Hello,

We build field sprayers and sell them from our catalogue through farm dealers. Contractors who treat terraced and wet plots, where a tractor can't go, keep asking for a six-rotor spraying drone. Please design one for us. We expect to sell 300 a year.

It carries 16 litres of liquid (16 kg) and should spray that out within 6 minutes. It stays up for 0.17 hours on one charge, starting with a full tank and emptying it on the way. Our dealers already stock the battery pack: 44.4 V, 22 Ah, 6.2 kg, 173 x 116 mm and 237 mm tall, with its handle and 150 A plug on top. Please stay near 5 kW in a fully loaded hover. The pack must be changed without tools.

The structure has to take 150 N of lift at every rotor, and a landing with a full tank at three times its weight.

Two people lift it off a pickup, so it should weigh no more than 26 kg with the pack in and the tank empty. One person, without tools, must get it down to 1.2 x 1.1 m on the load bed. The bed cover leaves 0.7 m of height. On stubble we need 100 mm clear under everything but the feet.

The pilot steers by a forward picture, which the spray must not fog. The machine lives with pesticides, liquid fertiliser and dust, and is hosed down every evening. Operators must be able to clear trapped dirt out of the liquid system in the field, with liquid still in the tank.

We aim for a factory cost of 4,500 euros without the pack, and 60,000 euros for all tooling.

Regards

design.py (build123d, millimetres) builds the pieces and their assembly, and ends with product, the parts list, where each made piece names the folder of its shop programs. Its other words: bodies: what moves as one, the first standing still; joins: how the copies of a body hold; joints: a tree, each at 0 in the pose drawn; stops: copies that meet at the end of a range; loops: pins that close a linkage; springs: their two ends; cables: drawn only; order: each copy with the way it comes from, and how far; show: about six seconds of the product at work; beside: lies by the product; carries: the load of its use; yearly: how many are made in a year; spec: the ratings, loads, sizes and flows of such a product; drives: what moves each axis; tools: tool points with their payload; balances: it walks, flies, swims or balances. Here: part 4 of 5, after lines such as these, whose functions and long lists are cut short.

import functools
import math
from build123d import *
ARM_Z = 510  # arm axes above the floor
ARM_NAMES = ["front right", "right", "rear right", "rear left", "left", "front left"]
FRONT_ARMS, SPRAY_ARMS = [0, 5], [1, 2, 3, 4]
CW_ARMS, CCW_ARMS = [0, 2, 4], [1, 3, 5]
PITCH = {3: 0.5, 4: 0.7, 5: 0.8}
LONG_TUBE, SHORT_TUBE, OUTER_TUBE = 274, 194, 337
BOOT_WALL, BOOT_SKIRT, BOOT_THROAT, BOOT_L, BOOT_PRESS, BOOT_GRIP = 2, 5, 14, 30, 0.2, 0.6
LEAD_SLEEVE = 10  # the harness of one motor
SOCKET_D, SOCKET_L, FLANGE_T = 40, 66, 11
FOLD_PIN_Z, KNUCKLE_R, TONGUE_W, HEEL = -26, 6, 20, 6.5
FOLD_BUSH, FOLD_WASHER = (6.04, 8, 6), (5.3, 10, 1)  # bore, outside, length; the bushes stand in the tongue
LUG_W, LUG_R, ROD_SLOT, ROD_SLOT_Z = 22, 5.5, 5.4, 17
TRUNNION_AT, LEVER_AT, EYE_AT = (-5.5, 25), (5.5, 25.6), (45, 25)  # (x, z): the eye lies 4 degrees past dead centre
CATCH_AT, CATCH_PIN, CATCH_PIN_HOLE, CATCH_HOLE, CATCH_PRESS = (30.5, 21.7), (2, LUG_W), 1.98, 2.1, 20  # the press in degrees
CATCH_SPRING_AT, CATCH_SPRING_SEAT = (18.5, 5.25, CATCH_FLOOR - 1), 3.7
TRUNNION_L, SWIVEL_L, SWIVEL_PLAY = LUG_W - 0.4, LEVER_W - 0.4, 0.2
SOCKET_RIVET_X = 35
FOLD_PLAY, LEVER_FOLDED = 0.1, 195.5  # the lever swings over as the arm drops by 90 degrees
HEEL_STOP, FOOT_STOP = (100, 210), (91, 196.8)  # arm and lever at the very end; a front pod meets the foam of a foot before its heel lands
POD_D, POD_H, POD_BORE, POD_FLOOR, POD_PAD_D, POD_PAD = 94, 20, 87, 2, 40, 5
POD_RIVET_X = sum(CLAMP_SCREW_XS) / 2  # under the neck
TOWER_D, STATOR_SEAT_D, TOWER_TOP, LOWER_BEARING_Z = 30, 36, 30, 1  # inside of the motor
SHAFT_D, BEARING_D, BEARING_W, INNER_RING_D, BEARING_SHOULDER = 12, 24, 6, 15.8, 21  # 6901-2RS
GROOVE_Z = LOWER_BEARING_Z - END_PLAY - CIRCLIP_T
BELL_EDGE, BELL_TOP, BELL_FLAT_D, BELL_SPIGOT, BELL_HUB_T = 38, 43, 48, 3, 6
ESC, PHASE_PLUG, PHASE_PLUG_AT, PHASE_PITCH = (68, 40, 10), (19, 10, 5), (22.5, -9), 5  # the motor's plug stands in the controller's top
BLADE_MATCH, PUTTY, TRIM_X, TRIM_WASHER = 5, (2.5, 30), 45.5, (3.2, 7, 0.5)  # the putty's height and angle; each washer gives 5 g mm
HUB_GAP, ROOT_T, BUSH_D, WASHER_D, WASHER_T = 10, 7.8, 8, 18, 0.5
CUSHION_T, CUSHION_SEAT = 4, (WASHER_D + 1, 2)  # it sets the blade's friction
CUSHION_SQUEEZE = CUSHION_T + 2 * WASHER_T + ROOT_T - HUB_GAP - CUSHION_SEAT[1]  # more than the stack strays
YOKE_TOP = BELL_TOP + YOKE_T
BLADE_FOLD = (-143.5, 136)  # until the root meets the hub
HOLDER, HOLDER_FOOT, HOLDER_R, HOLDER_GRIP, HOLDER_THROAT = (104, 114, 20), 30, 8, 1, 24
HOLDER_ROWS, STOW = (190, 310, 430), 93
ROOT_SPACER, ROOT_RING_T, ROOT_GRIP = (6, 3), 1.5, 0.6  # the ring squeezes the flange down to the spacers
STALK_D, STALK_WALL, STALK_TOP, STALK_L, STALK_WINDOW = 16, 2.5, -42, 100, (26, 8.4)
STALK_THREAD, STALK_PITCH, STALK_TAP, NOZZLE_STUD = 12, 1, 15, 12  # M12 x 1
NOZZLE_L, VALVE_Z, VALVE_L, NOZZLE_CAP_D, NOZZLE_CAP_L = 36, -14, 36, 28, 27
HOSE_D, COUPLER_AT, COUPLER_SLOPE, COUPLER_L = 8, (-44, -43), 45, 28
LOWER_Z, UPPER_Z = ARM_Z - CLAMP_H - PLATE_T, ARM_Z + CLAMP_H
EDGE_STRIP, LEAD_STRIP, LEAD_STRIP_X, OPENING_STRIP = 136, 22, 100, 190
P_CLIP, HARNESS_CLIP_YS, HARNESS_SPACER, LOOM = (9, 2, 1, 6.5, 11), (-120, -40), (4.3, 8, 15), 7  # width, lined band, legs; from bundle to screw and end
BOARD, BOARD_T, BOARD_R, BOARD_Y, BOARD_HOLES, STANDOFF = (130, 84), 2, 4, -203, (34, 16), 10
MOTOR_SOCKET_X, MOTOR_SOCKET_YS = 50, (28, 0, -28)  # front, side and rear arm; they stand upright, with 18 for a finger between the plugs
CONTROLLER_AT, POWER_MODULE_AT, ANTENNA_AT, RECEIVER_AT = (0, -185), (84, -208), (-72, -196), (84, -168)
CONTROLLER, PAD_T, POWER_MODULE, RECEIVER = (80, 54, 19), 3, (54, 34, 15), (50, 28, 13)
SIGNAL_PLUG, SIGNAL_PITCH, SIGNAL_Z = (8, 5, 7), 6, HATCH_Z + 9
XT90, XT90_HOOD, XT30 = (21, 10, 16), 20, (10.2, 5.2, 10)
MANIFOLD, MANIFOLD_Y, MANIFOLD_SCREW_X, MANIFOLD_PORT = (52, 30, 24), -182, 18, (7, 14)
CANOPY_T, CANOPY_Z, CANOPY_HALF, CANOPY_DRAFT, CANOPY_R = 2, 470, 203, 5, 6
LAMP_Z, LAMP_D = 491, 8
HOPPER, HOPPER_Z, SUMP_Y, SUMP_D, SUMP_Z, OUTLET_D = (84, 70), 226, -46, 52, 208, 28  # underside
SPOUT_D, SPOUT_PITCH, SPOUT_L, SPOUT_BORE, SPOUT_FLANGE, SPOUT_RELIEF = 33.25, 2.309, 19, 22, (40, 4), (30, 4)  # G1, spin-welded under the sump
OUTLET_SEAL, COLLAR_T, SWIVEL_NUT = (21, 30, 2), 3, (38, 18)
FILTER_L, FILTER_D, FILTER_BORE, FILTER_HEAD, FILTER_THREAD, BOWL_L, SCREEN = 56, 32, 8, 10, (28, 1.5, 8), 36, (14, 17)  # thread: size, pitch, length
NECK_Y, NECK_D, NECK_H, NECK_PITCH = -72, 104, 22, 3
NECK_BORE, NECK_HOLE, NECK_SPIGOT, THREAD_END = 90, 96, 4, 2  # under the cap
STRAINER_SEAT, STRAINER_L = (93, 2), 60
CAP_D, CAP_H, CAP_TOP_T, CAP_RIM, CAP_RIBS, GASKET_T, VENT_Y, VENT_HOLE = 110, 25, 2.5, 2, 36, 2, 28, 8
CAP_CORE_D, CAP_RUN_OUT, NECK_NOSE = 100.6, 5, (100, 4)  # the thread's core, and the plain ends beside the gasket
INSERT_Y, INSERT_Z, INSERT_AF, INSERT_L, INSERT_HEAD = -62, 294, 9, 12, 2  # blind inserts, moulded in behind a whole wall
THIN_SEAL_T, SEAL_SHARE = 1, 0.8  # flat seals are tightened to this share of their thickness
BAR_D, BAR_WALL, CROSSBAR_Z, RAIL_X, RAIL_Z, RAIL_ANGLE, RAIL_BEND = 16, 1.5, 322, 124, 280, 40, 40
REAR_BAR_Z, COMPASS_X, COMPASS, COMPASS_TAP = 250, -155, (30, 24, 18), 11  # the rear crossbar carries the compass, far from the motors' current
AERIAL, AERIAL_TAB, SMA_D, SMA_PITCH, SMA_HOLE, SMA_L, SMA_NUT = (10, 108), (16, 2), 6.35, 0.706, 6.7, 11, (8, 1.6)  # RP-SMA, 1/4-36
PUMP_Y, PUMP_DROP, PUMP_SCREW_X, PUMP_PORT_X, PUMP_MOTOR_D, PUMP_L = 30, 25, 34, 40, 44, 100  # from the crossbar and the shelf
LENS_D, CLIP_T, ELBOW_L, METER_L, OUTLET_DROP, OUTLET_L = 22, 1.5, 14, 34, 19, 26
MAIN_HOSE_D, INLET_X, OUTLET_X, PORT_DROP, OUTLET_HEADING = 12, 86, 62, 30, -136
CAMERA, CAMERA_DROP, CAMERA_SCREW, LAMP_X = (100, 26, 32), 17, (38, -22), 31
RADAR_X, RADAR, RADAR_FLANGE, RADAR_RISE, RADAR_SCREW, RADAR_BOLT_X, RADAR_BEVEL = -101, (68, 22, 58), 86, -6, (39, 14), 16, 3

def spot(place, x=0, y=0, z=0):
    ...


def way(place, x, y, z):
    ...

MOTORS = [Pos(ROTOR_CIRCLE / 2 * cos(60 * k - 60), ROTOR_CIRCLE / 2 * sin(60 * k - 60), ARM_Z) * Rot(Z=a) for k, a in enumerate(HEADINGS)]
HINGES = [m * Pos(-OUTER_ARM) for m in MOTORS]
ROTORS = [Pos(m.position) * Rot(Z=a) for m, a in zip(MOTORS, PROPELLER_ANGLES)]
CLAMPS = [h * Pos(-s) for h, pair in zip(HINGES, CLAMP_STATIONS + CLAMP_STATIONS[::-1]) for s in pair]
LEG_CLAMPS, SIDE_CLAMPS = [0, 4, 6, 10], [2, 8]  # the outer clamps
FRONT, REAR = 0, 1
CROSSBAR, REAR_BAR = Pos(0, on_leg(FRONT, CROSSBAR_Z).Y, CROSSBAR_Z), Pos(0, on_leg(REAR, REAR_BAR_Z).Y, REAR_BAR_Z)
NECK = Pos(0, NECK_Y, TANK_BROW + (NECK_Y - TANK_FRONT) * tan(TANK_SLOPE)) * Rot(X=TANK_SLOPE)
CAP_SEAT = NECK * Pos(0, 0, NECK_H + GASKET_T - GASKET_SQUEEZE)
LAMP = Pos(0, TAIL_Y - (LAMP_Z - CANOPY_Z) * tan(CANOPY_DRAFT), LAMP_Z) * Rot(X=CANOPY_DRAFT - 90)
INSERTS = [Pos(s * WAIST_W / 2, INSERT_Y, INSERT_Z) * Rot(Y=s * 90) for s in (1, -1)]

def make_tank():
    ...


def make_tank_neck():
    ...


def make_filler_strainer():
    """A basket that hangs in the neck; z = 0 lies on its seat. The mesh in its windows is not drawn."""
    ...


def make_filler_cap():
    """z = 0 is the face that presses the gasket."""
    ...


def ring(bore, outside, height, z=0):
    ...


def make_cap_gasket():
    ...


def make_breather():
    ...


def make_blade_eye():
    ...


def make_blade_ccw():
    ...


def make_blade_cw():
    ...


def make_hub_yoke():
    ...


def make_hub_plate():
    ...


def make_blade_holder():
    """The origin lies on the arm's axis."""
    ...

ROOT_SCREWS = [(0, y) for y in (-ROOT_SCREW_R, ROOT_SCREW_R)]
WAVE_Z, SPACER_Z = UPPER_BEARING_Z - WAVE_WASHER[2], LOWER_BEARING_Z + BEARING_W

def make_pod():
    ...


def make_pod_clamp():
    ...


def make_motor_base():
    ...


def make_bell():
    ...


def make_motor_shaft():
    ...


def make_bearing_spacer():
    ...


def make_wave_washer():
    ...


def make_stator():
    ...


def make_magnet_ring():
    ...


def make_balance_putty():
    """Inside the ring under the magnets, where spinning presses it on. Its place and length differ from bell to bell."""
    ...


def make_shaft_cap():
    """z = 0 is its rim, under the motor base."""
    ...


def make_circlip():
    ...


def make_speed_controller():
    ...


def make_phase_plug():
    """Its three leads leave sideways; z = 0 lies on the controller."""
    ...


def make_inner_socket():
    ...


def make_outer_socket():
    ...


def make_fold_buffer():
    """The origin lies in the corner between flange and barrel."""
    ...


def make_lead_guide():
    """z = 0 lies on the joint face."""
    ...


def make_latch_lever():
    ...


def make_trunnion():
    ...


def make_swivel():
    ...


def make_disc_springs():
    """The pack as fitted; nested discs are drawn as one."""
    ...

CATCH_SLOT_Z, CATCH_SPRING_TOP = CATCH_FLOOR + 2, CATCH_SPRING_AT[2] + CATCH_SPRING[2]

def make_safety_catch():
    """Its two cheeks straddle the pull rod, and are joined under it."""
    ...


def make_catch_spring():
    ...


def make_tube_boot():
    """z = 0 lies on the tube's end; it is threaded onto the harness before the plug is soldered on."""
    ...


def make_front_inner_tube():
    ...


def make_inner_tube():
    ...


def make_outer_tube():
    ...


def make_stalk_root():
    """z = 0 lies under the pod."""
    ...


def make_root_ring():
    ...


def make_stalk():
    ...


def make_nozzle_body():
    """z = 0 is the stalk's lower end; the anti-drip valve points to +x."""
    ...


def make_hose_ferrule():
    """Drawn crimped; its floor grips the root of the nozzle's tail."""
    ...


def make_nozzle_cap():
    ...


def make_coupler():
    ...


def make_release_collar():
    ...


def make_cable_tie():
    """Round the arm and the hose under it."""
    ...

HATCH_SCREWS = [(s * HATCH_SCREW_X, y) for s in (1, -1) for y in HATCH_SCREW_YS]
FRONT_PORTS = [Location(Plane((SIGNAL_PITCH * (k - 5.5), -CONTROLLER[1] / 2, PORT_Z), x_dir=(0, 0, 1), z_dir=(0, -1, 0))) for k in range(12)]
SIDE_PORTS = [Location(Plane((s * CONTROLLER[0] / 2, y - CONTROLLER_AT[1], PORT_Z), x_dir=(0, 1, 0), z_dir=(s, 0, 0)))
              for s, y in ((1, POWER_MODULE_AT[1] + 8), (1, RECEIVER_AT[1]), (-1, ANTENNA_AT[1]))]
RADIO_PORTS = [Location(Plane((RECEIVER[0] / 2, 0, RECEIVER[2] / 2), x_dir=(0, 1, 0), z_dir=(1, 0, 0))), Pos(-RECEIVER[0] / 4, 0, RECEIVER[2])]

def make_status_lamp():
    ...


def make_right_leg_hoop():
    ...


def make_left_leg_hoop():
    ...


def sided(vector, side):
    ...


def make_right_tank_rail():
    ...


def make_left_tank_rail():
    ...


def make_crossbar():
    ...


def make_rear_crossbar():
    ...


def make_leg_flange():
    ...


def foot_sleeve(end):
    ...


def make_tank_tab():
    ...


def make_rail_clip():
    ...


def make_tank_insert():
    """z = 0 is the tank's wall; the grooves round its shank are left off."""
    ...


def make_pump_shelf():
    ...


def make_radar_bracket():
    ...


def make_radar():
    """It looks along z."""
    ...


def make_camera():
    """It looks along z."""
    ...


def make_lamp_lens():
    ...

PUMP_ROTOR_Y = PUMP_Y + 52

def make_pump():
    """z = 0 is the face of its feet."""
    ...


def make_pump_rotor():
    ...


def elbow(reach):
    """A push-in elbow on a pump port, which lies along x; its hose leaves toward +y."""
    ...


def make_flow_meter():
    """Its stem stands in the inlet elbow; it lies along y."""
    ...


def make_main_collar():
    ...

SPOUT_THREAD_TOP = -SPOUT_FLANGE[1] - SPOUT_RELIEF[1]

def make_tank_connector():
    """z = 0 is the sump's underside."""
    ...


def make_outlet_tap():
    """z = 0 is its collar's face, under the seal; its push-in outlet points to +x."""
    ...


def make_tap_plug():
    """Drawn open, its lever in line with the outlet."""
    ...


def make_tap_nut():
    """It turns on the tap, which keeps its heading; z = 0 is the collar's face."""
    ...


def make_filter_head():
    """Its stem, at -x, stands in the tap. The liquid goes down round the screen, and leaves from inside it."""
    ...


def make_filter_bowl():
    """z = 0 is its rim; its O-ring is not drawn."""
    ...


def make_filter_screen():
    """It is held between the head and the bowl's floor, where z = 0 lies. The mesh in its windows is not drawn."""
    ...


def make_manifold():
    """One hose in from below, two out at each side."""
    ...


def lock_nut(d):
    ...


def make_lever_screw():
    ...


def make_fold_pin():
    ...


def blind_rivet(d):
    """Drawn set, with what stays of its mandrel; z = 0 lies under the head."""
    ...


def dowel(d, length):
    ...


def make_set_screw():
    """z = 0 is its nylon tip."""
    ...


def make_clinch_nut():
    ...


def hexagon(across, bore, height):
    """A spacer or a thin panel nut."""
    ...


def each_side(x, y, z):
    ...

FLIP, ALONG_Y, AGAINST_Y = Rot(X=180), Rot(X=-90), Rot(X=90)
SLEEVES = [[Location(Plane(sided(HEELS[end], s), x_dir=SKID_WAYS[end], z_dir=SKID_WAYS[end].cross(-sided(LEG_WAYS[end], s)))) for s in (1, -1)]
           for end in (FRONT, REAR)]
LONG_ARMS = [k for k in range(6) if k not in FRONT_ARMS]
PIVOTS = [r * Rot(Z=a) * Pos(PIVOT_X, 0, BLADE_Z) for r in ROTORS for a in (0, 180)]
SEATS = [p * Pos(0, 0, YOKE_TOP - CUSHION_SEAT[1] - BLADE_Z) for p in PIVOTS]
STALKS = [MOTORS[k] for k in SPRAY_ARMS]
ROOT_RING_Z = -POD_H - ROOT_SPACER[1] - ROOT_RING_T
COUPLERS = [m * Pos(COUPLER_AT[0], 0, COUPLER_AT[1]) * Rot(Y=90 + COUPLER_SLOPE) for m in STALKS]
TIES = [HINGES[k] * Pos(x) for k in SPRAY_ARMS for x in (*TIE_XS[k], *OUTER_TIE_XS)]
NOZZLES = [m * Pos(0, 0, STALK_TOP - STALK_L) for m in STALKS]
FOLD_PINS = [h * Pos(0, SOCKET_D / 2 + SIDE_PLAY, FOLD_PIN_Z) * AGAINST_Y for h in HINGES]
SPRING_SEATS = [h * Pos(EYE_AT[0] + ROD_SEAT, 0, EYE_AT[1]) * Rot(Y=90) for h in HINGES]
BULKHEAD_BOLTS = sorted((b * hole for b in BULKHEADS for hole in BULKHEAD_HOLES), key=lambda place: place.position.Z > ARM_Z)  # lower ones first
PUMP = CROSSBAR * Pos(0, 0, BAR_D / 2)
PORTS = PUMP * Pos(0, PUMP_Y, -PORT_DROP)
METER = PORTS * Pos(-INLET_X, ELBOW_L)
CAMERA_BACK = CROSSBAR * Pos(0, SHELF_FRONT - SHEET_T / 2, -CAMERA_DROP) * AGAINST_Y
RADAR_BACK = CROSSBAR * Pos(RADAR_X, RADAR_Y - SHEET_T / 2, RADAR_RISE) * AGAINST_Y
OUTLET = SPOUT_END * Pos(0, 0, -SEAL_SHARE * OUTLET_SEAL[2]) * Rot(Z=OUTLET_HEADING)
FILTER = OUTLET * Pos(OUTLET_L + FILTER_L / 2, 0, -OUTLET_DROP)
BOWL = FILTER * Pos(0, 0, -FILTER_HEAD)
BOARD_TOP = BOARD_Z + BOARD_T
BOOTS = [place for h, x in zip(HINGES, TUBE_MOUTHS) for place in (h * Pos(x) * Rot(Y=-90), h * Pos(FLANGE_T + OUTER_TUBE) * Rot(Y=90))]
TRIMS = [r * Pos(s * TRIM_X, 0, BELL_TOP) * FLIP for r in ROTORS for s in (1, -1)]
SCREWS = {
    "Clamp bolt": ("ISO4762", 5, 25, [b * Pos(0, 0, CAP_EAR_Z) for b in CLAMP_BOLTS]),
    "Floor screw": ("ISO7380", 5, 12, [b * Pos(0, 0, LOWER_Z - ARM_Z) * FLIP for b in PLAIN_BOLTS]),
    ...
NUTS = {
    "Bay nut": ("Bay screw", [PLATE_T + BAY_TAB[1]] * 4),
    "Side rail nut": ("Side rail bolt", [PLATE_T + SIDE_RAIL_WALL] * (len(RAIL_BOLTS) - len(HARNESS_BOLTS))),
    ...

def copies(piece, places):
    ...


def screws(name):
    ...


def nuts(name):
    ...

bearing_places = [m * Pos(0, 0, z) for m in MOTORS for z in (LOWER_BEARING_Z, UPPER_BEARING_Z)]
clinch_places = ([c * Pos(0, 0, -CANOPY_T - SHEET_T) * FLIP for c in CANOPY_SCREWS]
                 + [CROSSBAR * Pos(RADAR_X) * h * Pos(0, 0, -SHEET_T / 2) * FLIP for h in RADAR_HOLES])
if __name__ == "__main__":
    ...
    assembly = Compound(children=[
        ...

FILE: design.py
        *copies(make_clinch_nut(), clinch_places),  # Clinch nut
        LAMP * make_status_lamp(),  # Status lamp-1
        LAMP * Pos(0, 0, -CANOPY_T - 0.1) * FLIP * hexagon(10, LAMP_D, 2.5),  # Lamp nut-1
        Location() * make_tank(),  # Tank-1
        NECK * make_tank_neck(),  # Tank neck-1
        NECK * Pos(0, 0, NECK_H - STRAINER_SEAT[1]) * make_filler_strainer(),  # Filler strainer-1
        CAP_SEAT * make_filler_cap(),  # Filler cap-1
        CAP_SEAT * Pos(0, 0, -GASKET_T) * make_cap_gasket(),  # Cap gasket-1
        CAP_SEAT * Pos(0, VENT_Y, CAP_TOP_T + SEAL_SHARE * THIN_SEAL_T) * make_breather(),  # Breather-1
        CAP_SEAT * Pos(0, VENT_Y, CAP_TOP_T) * ring(VENT_HOLE, 16, THIN_SEAL_T),  # Breather seal-1
        CAP_SEAT * Pos(0, VENT_Y) * FLIP * hexagon(12, VENT_HOLE, 4),  # Breather nut-1
        *copies(make_tank_insert(), INSERTS),  # Tank insert
        Pos(0, SUMP_Y, SUMP_Z) * make_tank_connector(),  # Tank connector-1
        OUTLET * ring(*OUTLET_SEAL),  # Outlet seal-1
        OUTLET * make_outlet_tap(),  # Outlet tap-1
        OUTLET * make_tap_plug(),  # Tap plug-1
        OUTLET * make_tap_nut(),  # Tap nut-1
        FILTER * make_filter_head(),  # Filter head-1
        BOWL * make_filter_bowl(),  # Filter bowl-1
        BOWL * Pos(0, 0, 2 - BOWL_L) * make_filter_screen(),  # Filter screen-1
        Location() * make_right_leg_hoop(),  # Right leg hoop-1
        Location() * make_left_leg_hoop(),  # Left leg hoop-1
        Location() * make_right_tank_rail(),  # Right tank rail-1
        Location() * make_left_tank_rail(),  # Left tank rail-1
        CROSSBAR * make_crossbar(),  # Crossbar-1
        REAR_BAR * make_rear_crossbar(),  # Rear crossbar-1
        *copies(make_leg_flange(), [CLAMPS[k] * Pos(0, 0, LOWER_Z - ARM_Z) for k in LEG_CLAMPS]),  # Leg flange
        *copies(foot_sleeve(FRONT), SLEEVES[FRONT]),  # Front sleeve
        *copies(foot_sleeve(REAR), SLEEVES[REAR]),  # Rear sleeve
        *copies(make_tank_tab(), each_side(0, INSERT_Y, 0)),  # Tank tab
        *copies(make_rail_clip(), each_side(RAIL_X, INSERT_Y, RAIL_Z)),  # Rail clip
        CROSSBAR * make_pump_shelf(),  # Pump shelf-1
        PUMP * make_pump(),  # Pump-1
        PUMP * Pos(0, PUMP_ROTOR_Y, -PUMP_DROP) * ALONG_Y * make_pump_rotor(),  # Pump rotor-1
        PORTS * Rot(Y=180) * elbow(INLET_X),  # Inlet elbow-1
        PORTS * elbow(OUTLET_X),  # Outlet elbow-1
        METER * make_flow_meter(),  # Flow meter-1
        METER * Pos(0, METER_L) * ALONG_Y * make_main_collar(),  # Meter collar-1
        PORTS * Pos(OUTLET_X, ELBOW_L) * ALONG_Y * make_main_collar(),  # Elbow collar-1
        Pos(0, MANIFOLD_Y, LOWER_Z) * make_manifold(),  # Manifold-1
        CAMERA_BACK * make_camera(),  # Camera-1
        *copies(make_lamp_lens(), [CAMERA_BACK * Pos(s * LAMP_X, 0, CAMERA[1] - 3) for s in (-1, 1)]),  # Lamp lens
        CROSSBAR * Pos(RADAR_X) * make_radar_bracket(),  # Radar bracket-1
        RADAR_BACK * make_radar(),  # Radar-1
        *copies(make_front_inner_tube(), [HINGES[k] * Rot(Z=180) * Pos(FLANGE_T) for k in FRONT_ARMS]),  # Front inner tube
        *copies(make_inner_tube(), [HINGES[k] * Rot(Z=180) * Pos(FLANGE_T) for k in LONG_ARMS]),  # Inner tube
        *copies(make_tube_boot(), BOOTS),  # Tube boot
        *copies(make_inner_socket(), HINGES),  # Inner socket
        *copies(make_outer_socket(), HINGES),  # Outer socket
        *copies(make_lead_guide(), [h * Rot(Y=s * 90) for h in HINGES for s in (-1, 1)]),  # Lead guide
        *copies(blind_rivet(4), [h * Pos(x * SOCKET_RIVET_X, s * SOCKET_D / 2) * Rot(X=-s * 90) for h in HINGES for x in (-1, 1) for s in (-1, 1)]),  # Socket rivet
        *copies(ring(*FOLD_BUSH), [h * Pos(0, s * TONGUE_W / 2, FOLD_PIN_Z) * Rot(X=s * 90) for h in HINGES for s in (-1, 1)]),  # Fold bush
        *copies(make_fold_pin(), FOLD_PINS),  # Fold pin
        *copies(ring(*FOLD_WASHER), [p * FLIP for p in FOLD_PINS]),  # Fold washer
        *copies(lock_nut(5), [p * FLIP * Pos(0, 0, FOLD_WASHER[2]) for p in FOLD_PINS]),  # Fold nut
        *copies(make_fold_buffer(), [h * Pos(FLANGE_T, 0, -SOCKET_D / 2) for h in HINGES]),  # Fold buffer
        *copies(make_safety_catch(), HINGES),  # Safety catch
        *copies(dowel(*CATCH_PIN), [h * Pos(CATCH_AT[0], -CATCH_PIN[1] / 2, CATCH_AT[1]) * ALONG_Y for h in HINGES]),  # Catch pin
        *copies(make_catch_spring(), [h * Pos(CATCH_SPRING_AT) for h in HINGES]),  # Catch spring
        *copies(make_disc_springs(), SPRING_SEATS),  # Disc springs
        *copies(make_latch_lever(), HINGES),  # Latch lever
        *copies(make_lever_screw(), [h * Pos(LEVER_AT[0], s * LUG_W / 2, LEVER_AT[1]) * Rot(X=-s * 90) for h in HINGES for s in (-1, 1)]),  # Lever screw
        *copies(make_swivel(), [h * Pos(EYE_AT[0], 0, EYE_AT[1]) * ALONG_Y for h in HINGES]),  # Swivel
        *copies(make_set_screw(), [h * Pos(TRUNNION_AT[0], 4 / 2, TRUNNION_AT[1]) * ALONG_Y for h in HINGES]),  # Rod lock
        *copies(make_trunnion(), [h * Pos(TRUNNION_AT[0], 0, TRUNNION_AT[1]) * ALONG_Y for h in HINGES]),  # Trunnion
        *copies(make_outer_tube(), [h * Pos(FLANGE_T) for h in HINGES]),  # Outer tube
        *copies(make_pod(), MOTORS),  # Pod
        *copies(make_pod_clamp(), MOTORS),  # Pod clamp
        *copies(blind_rivet(3), [m * Pos(POD_RIVET_X, 0, -POD_H) * FLIP for m in MOTORS]),  # Pod rivet
        *copies(make_speed_controller(), [m * Pos(0, 0, POD_PAD - POD_H) for m in MOTORS]),  # Speed controller
        *copies(make_phase_plug(), [m * Pos(*PHASE_PLUG_AT, POD_PAD - POD_H + ESC[2]) for m in MOTORS]),  # Phase plug
        *copies(make_motor_base(), MOTORS),  # Motor base
        *copies(make_stator(), MOTORS),  # Stator
        *copies(ring(INNER_RING_D + 0.1, BEARING_D, BEARING_W), bearing_places),  # Bearing outer ring
        *copies(ring(SHAFT_D, INNER_RING_D, BEARING_W), bearing_places),  # Bearing inner ring
        *copies(make_wave_washer(), [m * Pos(0, 0, WAVE_Z) for m in MOTORS]),  # Wave washer
        *copies(make_bearing_spacer(), [r * Pos(0, 0, SPACER_Z) for r in ROTORS]),  # Bearing spacer
        *copies(make_motor_shaft(), ROTORS),  # Motor shaft
        *copies(make_circlip(), [r * Pos(0, 0, GROOVE_Z) for r in ROTORS]),  # Circlip
        *copies(make_shaft_cap(), [m * Pos(0, 0, LOWER_BEARING_Z) for m in MOTORS]),  # Shaft cap
        *copies(make_bell(), ROTORS),  # Bell
        *copies(make_magnet_ring(), ROTORS),  # Magnet ring
        *copies(make_balance_putty(), ROTORS),  # Balance putty
        *copies(make_hub_yoke(), [r * Pos(0, 0, BELL_TOP) for r in ROTORS]),  # Hub yoke
        *copies(make_hub_plate(), [r * Pos(0, 0, YOKE_TOP + HUB_GAP) for r in ROTORS]),  # Hub plate
        *copies(ring(*TRIM_WASHER), TRIMS),  # Trim washer
        *copies(ring(5.3, BUSH_D, HUB_GAP + CUSHION_SEAT[1]), SEATS),  # Blade bush
        *copies(ring(BUSH_D + 1, WASHER_D, CUSHION_T, -CUSHION_SQUEEZE / 2), SEATS),  # Blade cushion
        *copies(ring(BUSH_D + 0.4, WASHER_D, WASHER_T), [p * Pos(0, 0, z) for p in PIVOTS for z in (-ROOT_T / 2 - WASHER_T, ROOT_T / 2)]),  # Blade washer
        *copies(make_blade_cw(), [PIVOTS[2 * k + i] for k in CW_ARMS for i in (0, 1)]),  # Blade CW
        *copies(make_blade_ccw(), [PIVOTS[2 * k + i] for k in CCW_ARMS for i in (0, 1)]),  # Blade CCW
        *copies(make_blade_eye(), PIVOTS),  # Blade eye
        *copies(make_blade_holder(), [Pos(s * (HOLDER[0] / 2 + 5), y) for y in HOLDER_ROWS for s in (-1, 1)]),  # Blade holder
        *copies(make_stalk_root(), [m * Pos(0, 0, -POD_H) for m in STALKS]),  # Stalk root
        *copies(make_root_ring(), [m * Pos(0, 0, ROOT_RING_Z) for m in STALKS]),  # Root ring
        *copies(ring(3.2, *ROOT_SPACER), [m * Pos(x, y, -POD_H) * FLIP for m in STALKS for x, y in ROOT_SCREWS]),  # Root spacer
        *copies(make_stalk(), [m * Pos(0, 0, STALK_TOP) for m in STALKS]),  # Stalk
        *copies(make_nozzle_body(), NOZZLES),  # Nozzle body
        *copies(make_hose_ferrule(), [place * Pos(0, 0, NOZZLE_STUD) for place in NOZZLES]),  # Hose ferrule
        *copies(make_nozzle_cap(), [place * Pos(0, 0, -NOZZLE_L) for place in NOZZLES]),  # Nozzle cap
        *copies(make_coupler(), COUPLERS),  # Coupler
        *copies(make_release_collar(), [c * Pos(0, 0, z) for c in COUPLERS for z in (-COUPLER_L / 2, COUPLER_L / 2 - 3)]),  # Release collar
        *copies(make_cable_tie(), TIES),  # Cable tie
        *screws("Clamp bolt"),  # Clamp bolt
        *screws("Floor screw"),  # Floor screw
        *screws("Leg bolt"),  # Leg bolt
        *screws("Deck screw"),  # Deck screw
        *screws("Bulkhead screw"),  # Bulkhead screw
        *screws("Bay screw"),  # Bay screw
        *screws("Compass bolt"),  # Compass bolt
        *screws("Side rail bolt"),  # Side rail bolt
        *screws("Harness bolt"),  # Harness bolt
        *screws("Loom bolt"),  # Loom bolt
        *screws("Hatch screw"),  # Hatch screw
        *screws("Tray bolt"),  # Tray bolt
        *screws("Bracket screw"),  # Bracket screw
        *screws("Lead clip bolt"),  # Lead clip bolt
        *screws("Board screw"),  # Board screw
        *screws("Manifold screw"),  # Manifold screw
        *screws("Canopy screw"),  # Canopy screw
        *screws("Crossbar bolt"),  # Crossbar bolt
        *screws("Pump screw"),  # Pump screw
        *screws("Camera screw"),  # Camera screw
        *screws("Radar screw"),  # Radar screw
        *screws("Tank screw"),  # Tank screw
        *screws("Clip bolt"),  # Clip bolt
        *screws("Pull rod"),  # Pull rod
        *screws("Pinch screw"),  # Pinch screw
        *screws("Pod screw"),  # Pod screw
        *screws("Motor screw"),  # Motor screw
        *screws("Hub screw"),  # Hub screw
        *screws("Blade bolt"),  # Blade bolt
        *screws("Trim screw"),  # Trim screw
        *screws("Stalk screw"),  # Stalk screw
        *nuts("Bay nut"),  # Bay nut
        *nuts("Side rail nut"),  # Side rail nut
        *nuts("Harness nut"),  # Harness nut
        *nuts("Loom nut"),  # Loom nut
        *nuts("Tray nut"),  # Tray nut
        *nuts("Bracket nut"),  # Bracket nut
        *nuts("Lead clip nut"),  # Lead clip nut
        *nuts("Crossbar nut"),  # Crossbar nut
        *nuts("Clip nut"),  # Clip nut
    ])


# ---------------------------------------------------------------- the product


def n(name, *numbers):
    """Copies by their numbers, counted from 0."""
    return [f"{name}-{k + 1}" for k in numbers]


def of(name, k, each=1):
    """The copies that belong to arm k."""
    return n(name, *range(k * each, (k + 1) * each))


def every(name):
    return n(name, *range(len(SCREWS[name][3] if name in SCREWS else NUTS[name][1])))


def inner_tube(k):
    return n("Front inner tube", FRONT_ARMS.index(k))[0] if k in FRONT_ARMS else n("Inner tube", LONG_ARMS.index(k))[0]


def blades(k):
    return of("Blade CW", CW_ARMS.index(k), 2) if k in CW_ARMS else of("Blade CCW", CCW_ARMS.index(k), 2)


def made(folder, material, finish, **more):
    return {"folder": folder, "material": material, "finish": finish, **more}


def bought(what, material, finish, grams, **more):
    return {"bought": what, "material": material, "finish": finish, "grams": grams, **more}


def thread(male, d, start, end, pitch=None):
    return {"male": male, "d": d, "pitch": pitch or PITCH[d], "from": list(start), "to": list(end)}


ALLOY, HARD_ALLOY, SHEET_ALLOY, STAINLESS = "aluminium 6061-T6", "aluminium 7075-T6", "aluminium 5052-H32", "stainless steel 303"
BLACK, GRAPHITE, CARBON = "#17181a anodised aluminium", "#26282b anodised aluminium", "#34363a anodised aluminium"
PIN_STEEL = "alloy steel 42CrMo4"
STEEL_SCREWS = {"Blade bolt": "blackened steel", "Clamp bolt": "zinc steel", "Leg bolt": "zinc steel"}  # class 10.9; the others are A2-70
POWDER, PLASTIC = "#121315 paint", "black plastic"
MOTOR = "frameless outrunner motor 8120, 36N40P, 100 rpm/V, 48 V, 80 A peak, with resin-coated windings"
PUMP_UNIT = "brushless motor 48 V 60 W with its driver and diaphragm pump head, 5 L/min, 8 bar"
NOZZLE = "hollow cone nozzle 0.8 L/min at 3 bar, with anti-drip valve and barbed tail for 8 x 5 hose"
COUPLER = "push-in straight coupler for 8 mm hose"
ELBOW = "push-in elbow, 10 mm stem to 12 mm hose"
FLOW_METER = "turbine flow meter 0.3 to 6 L/min, 5 V, with empty-tank signal"
CAMERA_UNIT = "FPV camera 12 V with two 4 W LED lamps"
TAP = "quarter-turn angle tap with a G1 swivel nut and a 12 mm push-in outlet, FKM seals"
LINE_FILTER = "suction line filter, 12 mm stem to 12 mm hose, with a screw-off bowl and a stainless 50-mesh (0.3 mm) screen"

HANDS = ["Right", "Left"]

PIECES = {
    "Lower plate": made("lower_plate", ALLOY, CARBON),
    "Upper plate": made("upper_plate", ALLOY, CARBON),
    "Hatch": made("hatch", ALLOY, CARBON),
    "Root clamp": made("root_clamp", ALLOY, BLACK),
    "Root cap": made("root_cap", ALLOY, BLACK),
    "Bulkhead": made("bulkhead", SHEET_ALLOY, BLACK),
    "Bay collar": made("bay_collar", "PA12", PLASTIC),
    "Side rail": made("side_rail", "aluminium 6063-T6", BLACK),
    "Canopy bracket": made("canopy_bracket", SHEET_ALLOY, BLACK),
    "Battery hanger": made("battery_hanger", SHEET_ALLOY, BLACK),
    "Battery tray": made("battery_tray", SHEET_ALLOY, BLACK),
    "Power board": made("power_board", "FR4", "black"),
    "Damping pad": made("damping_pad", "foam", "dark grey foam"),
    "Canopy": made("canopy", "ASA", "#fbe812 plastic"),
    "Tank": made("tank", "HDPE", "#f1f4f0 plastic"),
    "Tank neck": made("tank_neck", "HDPE", "#f1f4f0 plastic",
                      threads=[thread(True, NECK_D, (0, 0, NECK_H - NECK_NOSE[1] - 1), (0, 0, THREAD_END), NECK_PITCH)]),
    "Tank connector": made("tank_connector", "HDPE", "#f1f4f0 plastic",
                           threads=[thread(True, SPOUT_D, (0, 0, -SPOUT_L), (0, 0, SPOUT_THREAD_TOP), SPOUT_PITCH)]),
    "Filler cap": made("filler_cap", "PP", "#1b94e8 plastic",
                       threads=[thread(False, NECK_D, (0, 0, -CAP_RUN_OUT), (0, 0, CAP_TOP_T + CAP_RIM - CAP_H), NECK_PITCH)]),
    "Cap gasket": made("cap_gasket", "rubber EPDM", "black rubber"),
    **{f"{hand} {piece}": made(f"{hand} {piece}".lower().replace(" ", "_"), ALLOY, POWDER) for hand in HANDS for piece in ("leg hoop", "tank rail")},
    "Crossbar": made("crossbar", ALLOY, POWDER),
    "Rear crossbar": made("rear_crossbar", ALLOY, POWDER),
    "Leg flange": made("leg_flange", ALLOY, POWDER),
    "Aerial tab": made("aerial_tab", ALLOY, POWDER),
    "Tank tab": made("tank_tab", SHEET_ALLOY, "#6c7276 anodised aluminium"),
    "Pump shelf": made("pump_shelf", SHEET_ALLOY, BLACK),
    "Radar bracket": made("radar_bracket", SHEET_ALLOY, BLACK),
    "Front inner tube": made("front_inner_tube", HARD_ALLOY, CARBON),
    "Inner tube": made("inner_tube", HARD_ALLOY, CARBON),
    "Outer tube": made("outer_tube", HARD_ALLOY, CARBON),
    "Inner socket": made("inner_socket", ALLOY, GRAPHITE),
    "Outer socket": made("outer_socket", ALLOY, GRAPHITE),
    "Latch lever": made("latch_lever", HARD_ALLOY, GRAPHITE),
    "Safety catch": made("safety_catch", HARD_ALLOY, BLACK),
    "Catch spring": made("catch_spring", "stainless steel 304", "stainless steel"),
    "Tube boot": made("tube_boot", "rubber EPDM", "black rubber"),
    "Fold buffer": made("fold_buffer", "TPU", "black rubber"),  # 95 Shore A
    "Trunnion": made("trunnion", PIN_STEEL, "zinc steel"),
    "Swivel": made("swivel", PIN_STEEL, "zinc steel"),
    "Pod": made("pod", ALLOY, BLACK),
    "Pod clamp": made("pod_clamp", ALLOY, GRAPHITE),
    "Motor base": made("motor_base", ALLOY, BLACK),
    "Motor shaft": made("motor_shaft", STAINLESS, "stainless steel"),
    "Bearing spacer": made("bearing_spacer", STAINLESS, "stainless steel"),
    "Bell": made("bell", ALLOY, GRAPHITE),
    "Hub yoke": made("hub_yoke", HARD_ALLOY, BLACK),
    "Hub plate": made("hub_plate", HARD_ALLOY, GRAPHITE),
    "Blade CW": made("blade_cw", "PA6-GF30", "#55595e plastic"),
    "Blade CCW": made("blade_ccw", "PA6-GF30", "#55595e plastic"),
    "Blade eye": made("blade_eye", "brass C360", "brass"),
    "Blade holder": made("blade_holder", "foam", "#2b2d2b foam"),
    "Stalk root": made("stalk_root", "silicone", "black rubber"),
    "Root ring": made("root_ring", SHEET_ALLOY, BLACK),
    "Stalk": made("stalk", "aluminium 6063-T6", BLACK),
    "Battery": bought("smart lithium polymer pack 12S 44.4 V 22 Ah 25C, with handle, anti-spark socket, thermistor, and a protection board "
                      "that reports voltage, current and charge over CAN", "PC", "#d8dadc plastic", 6200),
    "Battery strap": bought("hook-and-loop strap 25 x 1000", "fabric", "dark grey fabric", 22, flexible=True),
    "Battery plug": bought("anti-spark battery plug 150 A, 400 A for 5 s, with four data contacts", "PA6", PLASTIC, 26),
    "Plug strap": bought("hook-and-loop strap 20 x 300, with a sewn eye 21 x 13", "fabric", "dark grey fabric", 5, flexible=True),
    "Standoff": bought("brass board spacer M3, 10 long, tapped through", "brass", "brass", 1.8,
                       threads=[thread(False, 3, (0, 0, z), (0, 0, STANDOFF / 2)) for z in (0, STANDOFF)]),
    "Motor socket": bought("XT90 upright board socket 90 A", "PA6", "#f0b014 plastic", 8),
    "Motor plug": bought("XT90 cable plug 90 A, leads at right angles", "PA6", "#f0b014 plastic", 8),
    "Phase plug": bought("three-pole bullet plug 90 A, leads at right angles", "PA6", PLASTIC, 5),
    "Signal plug": bought("keyed and sealed signal plug 3 A, up to six poles", "PA6", PLASTIC, 0.4),
    "Auxiliary socket": bought("XT30UPB board socket 15 A", "PA6", "#f0b014 plastic", 1),
    "Auxiliary plug": bought("XT30U cable plug 15 A", "PA6", "#f0b014 plastic", 1),
    "Grommet": bought("rubber grommet for a 30 mm hole, 30 x 24, 2 mm panel", "rubber", "black rubber", 4),
    "Small grommet": bought("rubber grommet for a 12 mm hole, 12 x 8, 2 mm panel", "rubber", "black rubber", 0.8),
    "Edge strip": bought(f"edge protection strip for 1.5 mm sheet, {EDGE_STRIP} long", "rubber EPDM", "black rubber", 1.5),
    "Opening strip": bought(f"edge protection strip for 2 mm sheet, {OPENING_STRIP} long", "rubber EPDM", "black rubber", 2.5),
    "Lead strip": bought(f"edge protection strip for 2 mm sheet, {LEAD_STRIP} long", "rubber EPDM", "black rubber", 0.5),
    "Lead guide": bought("open cable bush for a 30 mm bore, 24 inside", "PA6", PLASTIC, 3.2),
    "Lead clip": bought("open nylon cable clip 15 mm, 12 wide, M5, black", "PA6", PLASTIC, 1.5, flexible=True),
    **{name: bought(f"P-clip DIN 3016, {d} mm, band 9 wide, rubber-lined steel, M4", "zinc steel", "black rubber", grams)
       for name, d, grams in (("Harness clip", LEAD_SLEEVE, 3), ("Loom clip", LOOM, 2.3))},
    "Harness spacer": bought("aluminium round spacer M4 x 15, plain, outside 8", "aluminium", "aluminium", 1.45),
    **{name: {"bought": "CLINCH M3", "finish": "stainless steel"} for name in ("Clinch nut", "Bulkhead nut", "Hatch nut")},
    "Canopy washer": bought("large washer ISO7093 M3, 9 x 0.8, A2", "stainless steel 304", "stainless steel", 0.35),
    "Flight controller": bought("sealed agricultural flight controller 5 V 5 W with inertial unit, barometer, CAN and low-battery return", "aluminium", BLACK, 95),
    "Power module": bought("potted power module, 11 to 60 V in, 5 V 3 A and 12 V 3 A out, with a voltage sense output", "aluminium", BLACK, 41),
    "Receiver": bought("2.4 GHz diversity radio 12 V 4 W: control receiver and video transmitter, with a powered camera port and two MMCX sockets",
                       "ABS", PLASTIC, 40),
    "Coax plug": bought("MMCX right-angle plug for RG316, 50 ohm", "brass", "brass", 0.6),
    "Aerial socket": bought("RP-SMA panel socket for RG316, 50 ohm", "brass", "brass", 3.5,
                            threads=[thread(True, SMA_D, (0, 0, 0), (0, 0, -SMA_L), SMA_PITCH)]),
    "Aerial nut": bought("panel nut 1/4-36", "brass", "brass", 0.3, threads=[thread(False, SMA_D, (0, 0, 0), (0, 0, SMA_NUT[1]), SMA_PITCH)]),
    "Aerial": bought("2.4 GHz sleeve dipole 2 dBi, RP-SMA, 108 long", "TPU", "black rubber", 9,
                     threads=[thread(False, SMA_D, (0, 0, 0), (0, 0, -8), SMA_PITCH)]),
    "Satellite antenna": bought("GNSS antenna 5 V 0.5 W on a foot", "ABS", PLASTIC, 45),
    "Compass": bought("potted compass 5 V 0.1 W with a saddle for 16 mm tube", "ABS", PLASTIC, 14,
                      threads=[thread(False, 4, (0, 0, 0), (0, 0, COMPASS_TAP))]),
    "Tank seal": bought("self-adhesive closed-cell EPDM sponge strip 12 x 15", "foam", "#2b2d2b foam", 16),
    "Status lamp": bought("panel LED lamp M8 x 0.75, 5 V 0.2 W, with a two-pin socket", "PC", "#d02818 plastic", 3,
                          threads=[thread(True, LAMP_D, (0, 0, 0), (0, 0, -12), 0.75)]),

    "Lamp nut": bought("panel nut M8 x 0.75", "brass", "brass", 0.8, threads=[thread(False, LAMP_D, (0, 0, 0), (0, 0, 2.5), 0.75)]),
    "Breather": bought("tank breather valve M8 x 1", "PP", "white plastic", 3, threads=[thread(True, VENT_HOLE, (0, 0, 0), (0, 0, -8), 1)]),
    "Breather nut": bought("plastic lock nut M8 x 1", "PA6", "white plastic", 0.4, threads=[thread(False, VENT_HOLE, (0, 0, 0), (0, 0, 4), 1)]),
    "Filler strainer": bought("filler strainer basket for a 90 mm neck, 32 mesh (0.5 mm)", "PP", "white plastic", 22),
    "Tank insert": bought("blind hexagon mould-in insert M5, 9 across flats, A4", "stainless steel 316", "stainless steel", 7,
                          threads=[thread(False, 5, (0, 0, INSERT_HEAD), (0, 0, INSERT_HEAD - INSERT_L))]),
    "Breather seal": bought("flat sealing washer 8 x 16 x 1, EPDM", "rubber EPDM", "black rubber", 0.2),
    "Outlet seal": bought("flat sealing washer 21 x 30 x 2, EPDM", "rubber EPDM", "black rubber", 1),
    "Outlet tap": bought(TAP, "PP", PLASTIC, 11),
    "Tap plug": bought(TAP, "acetal (POM)", PLASTIC, 6),
    "Tap nut": bought(TAP, "PP", PLASTIC, 8,
                      threads=[thread(False, SPOUT_D, (0, 0, SWIVEL_NUT[1] - 2 * COLLAR_T), (0, 0, -COLLAR_T), SPOUT_PITCH)]),
    "Filter head": bought(LINE_FILTER, "PP", PLASTIC, 18,
                          threads=[thread(True, FILTER_THREAD[0], (0, 0, -FILTER_HEAD), (0, 0, -FILTER_HEAD - FILTER_THREAD[2]), FILTER_THREAD[1])]),
    "Filter bowl": bought(LINE_FILTER, "PP", PLASTIC, 8,
                          threads=[thread(False, FILTER_THREAD[0], (0, 0, 0), (0, 0, -FILTER_THREAD[2] - 3), FILTER_THREAD[1])]),
    "Filter screen": bought(LINE_FILTER, "PP", "#1c4fc4 plastic", 2),
    "Front sleeve": bought("slit NBR foam tube 20 x 8, 185 long", "foam", "#2b2d2b foam", 14),
    "Rear sleeve": bought("slit NBR foam tube 20 x 8, 180 long", "foam", "#2b2d2b foam", 14),
    "Rail clip": bought("half saddle clip for 16 mm tube", "mild steel S235", "blackened steel", 6),
    "Pump": bought(PUMP_UNIT, "PA6-GF30", PLASTIC, 290,
                   threads=[thread(False, 4, (s * PUMP_SCREW_X, PUMP_Y, 0), (s * PUMP_SCREW_X, PUMP_Y, -10)) for s in (-1, 1)]),
    "Pump rotor": bought(PUMP_UNIT, "steel", "steel", 60),
    "Inlet elbow": bought("long push-in elbow, 10 mm stem to 12 mm hose", "acetal (POM)", PLASTIC, 14),
    "Outlet elbow": bought(ELBOW, "acetal (POM)", PLASTIC, 10),
    "Flow meter": bought(FLOW_METER, "acetal (POM)", "white plastic", 28),
    "Meter collar": bought(FLOW_METER, "acetal (POM)", "#1c4fc4 plastic", 1),
    "Elbow collar": bought(ELBOW, "acetal (POM)", "#1c4fc4 plastic", 1),
    "Manifold": bought("push-in manifold, one 12 mm to four 8 mm", "acetal (POM)", PLASTIC, 40,
                       threads=[thread(False, 3, (s * MANIFOLD_SCREW_X, 0, 0), (s * MANIFOLD_SCREW_X, 0, -8)) for s in (-1, 1)]),
    "Camera": bought(CAMERA_UNIT, "ABS", PLASTIC, 85,
                     threads=[thread(False, 3, *[(s * CAMERA_SCREW[0], CAMERA_SCREW[1] + CAMERA_DROP, z) for z in (0, 8)]) for s in (-1, 1)]),
    "Lamp lens": bought(CAMERA_UNIT, "PC", "white plastic", 2),
    "Radar": bought("24 GHz obstacle radar 5 V 2 W, CAN", "PC", "#262b28 plastic", 95),
    "Lever screw": bought("shoulder screw 5 x 6, M4, 12.9", "alloy steel 12.9", "zinc steel", 3.4, threads=[thread(True, 4, (0, 0, -2), (0, 0, -8))]),
    "Fold pin": bought("shoulder screw 6 x 40, M5, ISO 7379, 12.9", "alloy steel 12.9", "zinc steel", 12.6,
                       threads=[thread(True, 5, (0, 0, -2.4), (0, 0, -9.5))]),
    "Fold washer": {"bought": "ISO7089 M5", "finish": "stainless steel"},
    "Fold nut": {"bought": "ISO10511 M5", "finish": "stainless steel"},
    "Fold bush": bought("wrapped composite bush 6 x 8 x 6", "mild steel strip with sintered bronze and PTFE lining", "tin-plated steel", 1),
    "Disc springs": bought("pack of 16 disc springs DIN 2093 A, 8 x 4.2 x 0.4, stainless, four nested", "stainless spring steel 301", "blackened steel", 1.8),
    **{name: bought(f"blind rivet {d} x 8, dome, aluminium, grip {grip} to 5", "aluminium AlMg3.5", "aluminium", grams, set=True)
       for name, d, grip, grams in (("Socket rivet", 4, 3, 0.7), ("Pod rivet", 3, 3.5, 0.4))},
    "Root pin": bought("stainless dowel pin 3 m6 x 10, ISO 2338", "stainless steel 303", "stainless steel", 0.55),
    "Catch pin": {"bought": "ISO2338 2x22", "finish": "stainless steel"},
    "Rod lock": bought("set screw with nylon tip M3 x 8, socket 1.5", "stainless steel 304", "stainless steel", 0.3,
                       threads=[thread(True, 3, (0, 0, 0.75), (0, 0, 8))]),
    "Speed controller": bought("potted field-oriented speed controller 12S 80 A, with a socket for the motor", "aluminium", BLACK, 85),
    "Stator": bought(MOTOR, "copper", "copper", 370),
    "Magnet ring": bought(MOTOR, "steel", POWDER, 170),
    "Balance putty": bought("two-part epoxy balancing putty, 2 g/cm3", "epoxy", "#1c4fc4 plastic", 0.2),
    "Trim washer": {"bought": "ISO7089 M3", "finish": "stainless steel"},
    "Shaft cap": bought("round end cap 25 x 27 x 5.5", "PA6", PLASTIC, 1),
    "Bearing outer ring": {"bought": "BEARING 6901"},
    "Bearing inner ring": {"bought": "BEARING 6901"},
    "Wave washer": bought("wave washer for a 24 mm bearing, 20 x 23.6 x 0.25, 3 high, 30 N", "spring steel", "blackened steel", 0.25, flexible=True),
    "Circlip": bought("shaft circlip DIN 471 12 x 1, groove 11.5 x 1.1", "spring steel", "blackened steel", 0.5, flexible=True),
    "Blade bush": bought("spacer sleeve 5.3 x 8 x 12, stainless", "stainless steel 304", "stainless steel", 2.7),
    "Blade washer": bought("PTFE thrust washer 8.4 x 18 x 0.5", "PTFE", PLASTIC, 0.2),
    "Blade cushion": bought("rubber washer 9 x 18 x 4, EPDM, 40 Shore A", "rubber EPDM", "black rubber", 0.9),
    "Root spacer": bought("aluminium round spacer M3 x 3, plain, outside 6", "aluminium", "aluminium", 0.16),
    "Nozzle body": bought(NOZZLE, "PP", PLASTIC, 22,
                          threads=[thread(True, STALK_THREAD, (0, 0, 0), (0, 0, NOZZLE_STUD), STALK_PITCH),
                                   thread(True, 18, (0, 0, -NOZZLE_L - 12), (0, 0, -NOZZLE_L), 1.5)]),
    "Nozzle cap": bought(NOZZLE, "acetal (POM)", "#14b884 plastic", 8, threads=[thread(False, 18, (0, 0, 0), (0, 0, -12), 1.5)]),
    "Hose ferrule": bought("crimp ferrule for 8 mm hose, stainless", "stainless steel 304", "stainless steel", 2, set=True),
    "Coupler": bought(COUPLER, "acetal (POM)", PLASTIC, 4),
    "Release collar": bought(COUPLER, "acetal (POM)", "#1c4fc4 plastic", 0.4),
    "Cable tie": bought("cable tie 3.6 x 200, nylon, 180 N", "pa66", PLASTIC, 1, flexible=True),
    **{name: {"bought": f"{standard} M{d}x{length}", "finish": STEEL_SCREWS.get(name, "stainless steel")}
       for name, (standard, d, length, _) in SCREWS.items()},
    **{name: {"bought": f"ISO10511 M{SCREWS[bolt][1]}", "finish": "stainless steel"} for name, (bolt, _) in NUTS.items()},
}

BODIES = {"frame": ["Lower plate-1"], "cap": ["Filler cap-1", "Cap gasket-1", "Breather-1", "Breather seal-1", "Breather nut-1"],
          "pump rotor": ["Pump rotor-1"], "tap plug": ["Tap plug-1"], "filter bowl": ["Filter bowl-1", "Filter screen-1"]}
JOINTS = [
    {"name": "filler cap", "type": "screw", "on": "frame", "moves": "cap", "at": spot(CAP_SEAT), "axis": way(CAP_SEAT, 0, 0, 1), "pitch": NECK_PITCH,
     "range": [0, 2160], "comes_out": True},
    {"name": "pump", "type": "hinge", "on": "frame", "moves": "pump rotor", "at": spot(PUMP, 0, PUMP_ROTOR_Y, -PUMP_DROP), "axis": [0, 1, 0]},
    {"name": "outlet tap", "type": "hinge", "on": "frame", "moves": "tap plug", "at": spot(OUTLET), "axis": [0, 0, 1], "range": [0, 90],
     "holds_by": ["Outlet tap-1", "Tap plug-1"]},
    {"name": "filter bowl", "type": "screw", "on": "frame", "moves": "filter bowl", "at": spot(BOWL), "axis": [0, 0, -1], "pitch": FILTER_THREAD[1],
     "range": [0, 2160], "comes_out": True, "after": {"outlet tap": 90}},
]
DRIVES = [{"joint": "pump", "by": ["Pump-1", "Pump rotor-1"], "rated": 0.15, "peak": 0.3, "speed": 18000}]
LOOPS, STOPS, SPRINGS = [], [], []
JOINS = [
    # TIG; the welded gear is aged as one piece, drilled in a jig and then coated
    *[[f"{hand} leg hoop-1", other, "weld"] for k, hand in enumerate(HANDS)
      for other in (f"{hand} tank rail-1", "Crossbar-1", "Rear crossbar-1", *of("Leg flange", k, 2))],
    *[[tab, "Rear crossbar-1", "weld"] for tab in n("Aerial tab", 0, 1)],
    *[[f"{end} sleeve-{k + 1}", f"{hand} leg hoop-1", "glue"] for k, hand in enumerate(HANDS) for end in ("Front", "Rear")],  # the glued slit is not drawn
    *[[f"Rail clip-{k + 1}", f"{hand} tank rail-1", "clamp"] for k, hand in enumerate(HANDS)],
    *[["Tank-1", insert, "overmould"] for insert in n("Tank insert", 0, 1)],
    *[[nut, host, "press"] for nut, host in zip(n("Clinch nut", *range(6)), n("Canopy bracket", 0, 1, 2, 3) + n("Radar bracket", 0, 0))],
    *[[f"Bulkhead nut-{k + 1}", f"Bulkhead-{k // 4 % 2 + 1}", "press"] for k in range(len(BULKHEAD_BOLTS))],
    *[[nut, "Upper plate-1", "press"] for nut in n("Hatch nut", *range(len(HATCH_SCREWS)))],
    *[[socket_, "Power board-1", "solder"] for socket_ in n("Motor socket", *range(6)) + n("Auxiliary socket", 0, 1)],
    ["Battery plug-1", "Battery-1", "press"],
    *[[f"{kind} plug-{k + 1}", f"{kind} socket-{k + 1}", "press"] for kind, count in (("Motor", 6), ("Auxiliary", 2)) for k in range(count)],
    *[[f"Signal plug-{k + 1}", unit, "press"]
      for k, unit in enumerate(["Flight controller-1"] * len(FRONT_PORTS + SIDE_PORTS) + ["Receiver-1"] * len(RADIO_PORTS))],
    *[[plug_, "Receiver-1", "press"] for plug_ in n("Coax plug", 0, 1)],
    *[[unit, "Hatch-1", "glue"] for unit in ("Damping pad-1", "Power module-1", "Receiver-1", "Satellite antenna-1")],  # adhesive pads
    ["Flight controller-1", "Damping pad-1", "glue"], ["Tank seal-1", "Canopy-1", "glue"],
    *[[piece, "Lower plate-1", "snap"] for piece in ("Grommet-1", *n("Small grommet", 0, 1), *n("Opening strip", 0, 1))],
    *[[piece, "Upper plate-1", "snap"] for piece in ("Lead strip-1", *n("Small grommet", 2, 3))], ["Edge strip-1", "Hatch-1", "snap"],
    ["Battery-1", "Battery tray-1", "rests"], ["Battery strap-1", "Battery tray-1", "tie"],
    ["Plug strap-1", "Battery-1", "tie"],  # round the handle's leg; it backs the plug
    ["Tank neck-1", "Tank-1", "weld"], ["Tank connector-1", "Tank-1", "weld"],  # spin welds
    ["Filler strainer-1", "Tank neck-1", "rests"], ["Cap gasket-1", "Filler cap-1", "press"],
    ["Inlet elbow-1", "Pump-1", "press"], ["Outlet elbow-1", "Pump-1", "press"], ["Flow meter-1", "Inlet elbow-1", "press"],
    ["Filter head-1", "Outlet tap-1", "press"],
]
for k, (name, hinge, rotor) in enumerate(zip(ARM_NAMES, HINGES, ROTORS)):
    one = lambda piece: f"{piece}-{k + 1}"
    arm, across, eye = f"{name} arm", way(hinge, 0, 1, 0), spot(hinge, EYE_AT[0], 0, EYE_AT[1])
    BODIES[arm] = [*map(one, ("Outer socket", "Fold buffer", "Catch pin", "Catch spring", "Outer tube", "Pod", "Pod clamp", "Pod rivet",
                              "Speed controller", "Phase plug", "Motor base", "Wave washer", "Stator", "Shaft cap")), *of("Tube boot", 2 * k + 1),
                   *of("Bearing outer ring", k, 2), *of("Lever screw", k, 2), *of("Fold bush", k, 2), *of("Lead guide", 2 * k + 1),
                   *of("Socket rivet", 2 * k + 1, 2), *of("Pinch screw", 2 * k + 1, 2), *of("Pod screw", k, 4), *of("Motor screw", k, 4)]
    BODIES[f"{name} lever"] = [one("Latch lever")]
    BODIES[f"{name} catch"] = [one("Safety catch")]
    BODIES[f"{name} rod"] = [*map(one, ("Pull rod", "Disc springs", "Trunnion", "Rod lock"))]
    BODIES[f"{name} swivel"] = [one("Swivel")]
    BODIES[f"{name} rotor"] = [*map(one, ("Bell", "Magnet ring", "Balance putty", "Motor shaft", "Bearing spacer", "Circlip", "Hub yoke", "Hub plate")),
                               *of("Bearing inner ring", k, 2), *of("Hub screw", k, 4), *of("Trim screw", k, 2), *of("Trim washer", k, 2),
                               *of("Blade bolt", k, 2), *of("Blade bush", k, 2), *of("Blade cushion", k, 2), *of("Blade washer", k, 4)]
    SPRINGS.append({"copy": one("Catch spring"), "from": [arm, spot(hinge, *CATCH_SPRING_AT)],
                    "to": [f"{name} catch", spot(hinge, *CATCH_SPRING_AT[:2], CATCH_SPRING_TOP)]})
    freed = {"after": {f"{name} catch": CATCH_PRESS}}
    fold, swing = FOOT_STOP if k in FRONT_ARMS else HEEL_STOP
    landing = [one("Pod"), f"{HANDS[FRONT_ARMS.index(k)]} leg hoop-1"] if k in FRONT_ARMS else [one("Outer socket"), one("Inner socket")]
    JOINTS += [
        {"name": f"{name} catch", "type": "hinge", "on": arm, "moves": f"{name} catch", "at": spot(hinge, CATCH_AT[0], 0, CATCH_AT[1]),
         "axis": -across, "range": [0, CATCH_PRESS]},
        {"name": f"{name} fold", "type": "hinge", "on": "frame", "moves": arm, "at": spot(hinge, z=FOLD_PIN_Z), "axis": across,
         "range": [-FOLD_PLAY, fold], **freed},
        {"name": f"{name} latch", "type": "hinge", "on": arm, "moves": f"{name} lever", "at": spot(hinge, LEVER_AT[0], 0, LEVER_AT[1]),
         "axis": -across, "range": [0, swing], **freed},
        {"name": f"{name} pull rod", "type": "hinge", "on": "frame", "moves": f"{name} rod", "at": spot(hinge, TRUNNION_AT[0], 0, TRUNNION_AT[1]),
         "axis": -across, **freed},
        # the swivel is free on the rod, within its play in the lever's bores
        {"name": f"{name} swivel", "type": "hinge", "on": f"{name} rod", "moves": f"{name} swivel", "at": eye, "axis": way(hinge, 1, 0, 0),
         "range": [-SWIVEL_PLAY, SWIVEL_PLAY]},
        {"name": f"{name} rotor", "type": "hinge", "on": arm, "moves": f"{name} rotor", "at": spot(rotor), "axis": [0, 0, -1 if k in CW_ARMS else 1]},
    ]
    LOOPS.append({"between": [f"{name} swivel", f"{name} lever"], "at": eye, "axis": across})
    STOPS += [{"joint": f"{name} latch", "at": 0, "between": [one("Latch lever"), one("Outer socket")]},
              {"joint": f"{name} latch", "at": swing, "between": landing},
              *[{"joint": f"{name} catch", "at": end, "between": [one("Safety catch"), one("Outer socket")]} for end in (0, CATCH_PRESS)]]
    # 100 rpm/V gives 0.095 N m/A: 32 A rated and 65 A peak in the windings. The propeller asks 2.2 N m in hover (65 N, 3000 rpm).
    # The motor's limit, 4500 rpm with 150 N and 5.1 N m, takes 48 V at the pod; at 44.4 V it reaches 3900 rpm and 110 N
    DRIVES.append({"joint": f"{name} rotor", "by": [one("Stator"), one("Magnet ring")], "rated": 3, "peak": 6, "speed": 27000})
    for i, blade in enumerate(blades(k)):
        spool = f"Blade eye-{2 * k + i + 1}"
        BODIES[f"{name} blade {i + 1}"] = [blade, spool]
        JOINS.append([blade, spool, "overmould"])
        JOINTS.append({"name": f"{name} blade {i + 1}", "type": "hinge", "on": f"{name} rotor", "moves": f"{name} blade {i + 1}",
                       "at": spot(PIVOTS[2 * k + i]), "axis": [0, 0, -1 if k in CW_ARMS else 1],
                       "range": list(BLADE_FOLD), "holds_by": [of("Blade washer", 2 * k + i, 2)[0], spool]})
    JOINS += [
        *[[half, inner_tube(k), "clamp"] for half in of("Root clamp", k, 2) + of("Root cap", k, 2)], [one("Root pin"), *of("Root clamp", 2 * k + 1), "press"],
        *[[guide, one(piece), "press"] for guide, piece in zip(of("Lead guide", k, 2), ("Inner socket", "Outer socket"))],
        *[[bush, one("Outer socket"), "press"] for bush in of("Fold bush", k, 2)], [one("Fold buffer"), one("Outer socket"), "glue"],
        *[[rivet, inner_tube(k), "stake"] for rivet in of("Socket rivet", 2 * k, 2)],
        *[[rivet, one("Outer tube"), "stake"] for rivet in (*of("Socket rivet", 2 * k + 1, 2), one("Pod rivet"))],
        [one("Catch pin"), one("Outer socket"), "press"], [one("Phase plug"), one("Speed controller"), "press"],
        [one("Inner socket"), inner_tube(k), "clamp"], *[[one(piece), one("Outer tube"), "clamp"] for piece in ("Outer socket", "Pod", "Pod clamp")],
        *[[boot, tube, "press"] for boot, tube in zip(of("Tube boot", k, 2), (inner_tube(k), one("Outer tube")))],
        [one("Balance putty"), one("Magnet ring"), "glue"], [one("Shaft cap"), one("Motor base"), "glue"],
        [one("Speed controller"), one("Pod"), "glue"], [one("Stator"), one("Motor base"), "glue"],
        [one("Magnet ring"), one("Bell"), "glue"], [one("Motor shaft"), one("Bell"), "press"], [one("Circlip"), one("Motor shaft"), "snap"],
        [*of("Bearing outer ring", 2 * k), one("Motor base"), "glue"],
        *[[ring_, one("Motor shaft"), "press"] for ring_ in of("Bearing inner ring", k, 2)],
    ]
    if k in SPRAY_ARMS:
        j = SPRAY_ARMS.index(k)
        ties = of("Cable tie", j, 4)
        BODIES[arm] += [*[f"{piece}-{j + 1}" for piece in ("Stalk root", "Stalk", "Nozzle body", "Hose ferrule", "Nozzle cap", "Coupler")],
                        *of("Release collar", j, 2), f"Root ring-{j + 1}", *of("Root spacer", j, 2), *of("Stalk screw", j, 2), *ties[2:]]
        JOINS += [[f"Stalk-{j + 1}", f"Stalk root-{j + 1}", "snap"], [f"Hose ferrule-{j + 1}", f"Nozzle body-{j + 1}", "crimp"],
                  *[[tie, tube, "clamp"] for tie, tube in zip(ties, [inner_tube(k)] * 2 + [one("Outer tube")] * 2)]]


def along(place, *points, body="frame"):
    """Stations of a cable in a place's own frame: x, y, z, and the direction where it is held to one."""
    return [(body, spot(place, *p[:3]), way(place, *p[3]) if len(p) > 3 else None) for p in points]


def beside(side, *points):
    """Stations on the right of the frame, or mirrored to its left."""
    return [(body, sided(at, side), heading and sided(heading, side)) for body, at, heading in along(Location(), *points)]


def cable(d, finish, *runs):
    stations = [station for run in runs for station in run]
    legs = [b[1] - a[1] for a, b in zip(stations, stations[1:])]
    ways = [(a / a.length ** 2 + b / b.length ** 2).normalized() for a, b in zip(legs[:1] + legs, legs + legs[-1:])]
    return {"d": d, "finish": finish, "through": [[body, at, heading or free] for (body, at, heading), free in zip(stations, ways)]}


def inside(sleeve, y, z):
    """Stations of a lead that lies in a sleeve, so far left of and above its middle."""
    return [(body, at + left * y + heading.cross(left) * z, heading)
            for body, at, heading in sleeve["through"] for left in [Vector(0, 0, 1).cross(heading).normalized()]]


# Supply rails and what hangs on them:
#   44.4 V, 113 A in hover, 380 A for seconds at full thrust: battery, its protection board, anti-spark plug, 7 mm leads, power board
#     six XT90 outlets, 19 A each in hover and 63 A peak: 4 mm leads in a sleeve inside each arm to its speed controller,
#       and from its socket three 4.5 mm phase leads (12 AWG, 32 A rated and 65 A peak) to the stator
#     XT30 outlet behind a 5 A fuse: pump and its driver; XT30 outlet behind a 5 A fuse: power module
#   12 V 3 A, power module: radio, and through it the camera with its lamps, whose video comes back to the radio's transmitter
#   5 V 3 A, power module: flight controller, and through it radar, compass, satellite antenna, flow meter and status lamp
#   Flight controller's inputs: radar and compass (CAN), radio, satellite antenna, flow meter; supply and data share a four-core cable each
#   Flight controller's watch on the pack: its current, cell voltages, temperature and charge (CAN), by a lead from the battery plug's data contacts;
#     and, as a second source, the voltage of the 44.4 V rail, from the power module. It warns and turns home at 30 % or 43.2 V, and lands at 15 %
#     or 42 V, with 105 s of hover left. In flight the protection board only reports; it never opens the circuit
#   Flight controller's outputs: a signal lead to each speed controller and to the pump's driver
#   Radio: an RG316 lead to each of the two aerials
#   Stop: the radio's disarm switch stops all drives; opening the plug's strap and pulling the battery plug cuts their supply
RED, DARK, HOSE = "#b81c18 rubber", "black rubber", "clear"
EAST, NORTH, SOUTH, ABOVE, BELOW = (1, 0, 0), (0, 1, 0), (0, -1, 0), (0, 0, 1), (0, 0, -1)
PLUG_X, PLUG_Z, AUX_Z = MOTOR_SOCKET_X + XT90[0] / 2, BOARD_TOP + XT90[2] + 0.6 * XT90_HOOD, BOARD_TOP + 2 * XT30[2]
MODULE_Z, MODULE_X, MODULE_FRONT = SIGNAL_Z, POWER_MODULE_AT[0] - POWER_MODULE[0] / 2, POWER_MODULE_AT[1] - POWER_MODULE[1] / 2
HOSE_BEND, PHASE_BEND, PHASE_D, PHASE_RISE_AT, COAX_D = 42, 15, 4.5, 9.8, 2.5
# Between its two boots the sleeve is heat-set into a coil with 39 of slack: it pays out the 31 that the fold asks, and draws them back
LEAD_SLEEVE_Z, COIL_R, COIL_TURNS, COIL_SPAN, COIL_STATIONS = -6, 11.2, 2.75, (FLANGE_T + 4, FLANGE_T + OUTER_TUBE - BOOT_L), 36
CORES = [(4, 1, 2.1), (4, 1, -2.1), (2.5, -2.7, 0)]  # two poles and the signal: diameter, and where each lies in the sleeve
# The phase leads lie side by side in a flat service loop, 97 to 107 long: how far round each goes, and its lean into the base's window
PHASE_LOOPS = [(105, 9), (180, 27), (225, 45)]
# The ways through the frame. The sleeves of the side and the rear arm up to their clips, and the rear one's beyond them
SLEEVE_WAYS = [[], [(88, -186, 518), (106, -156, 509)], [(90, -212, 510), (101, -180, 498), (112, -146, 493)]]
REAR_SLEEVE_WAY = [(118, 20, 498), (125, 64, 507)]
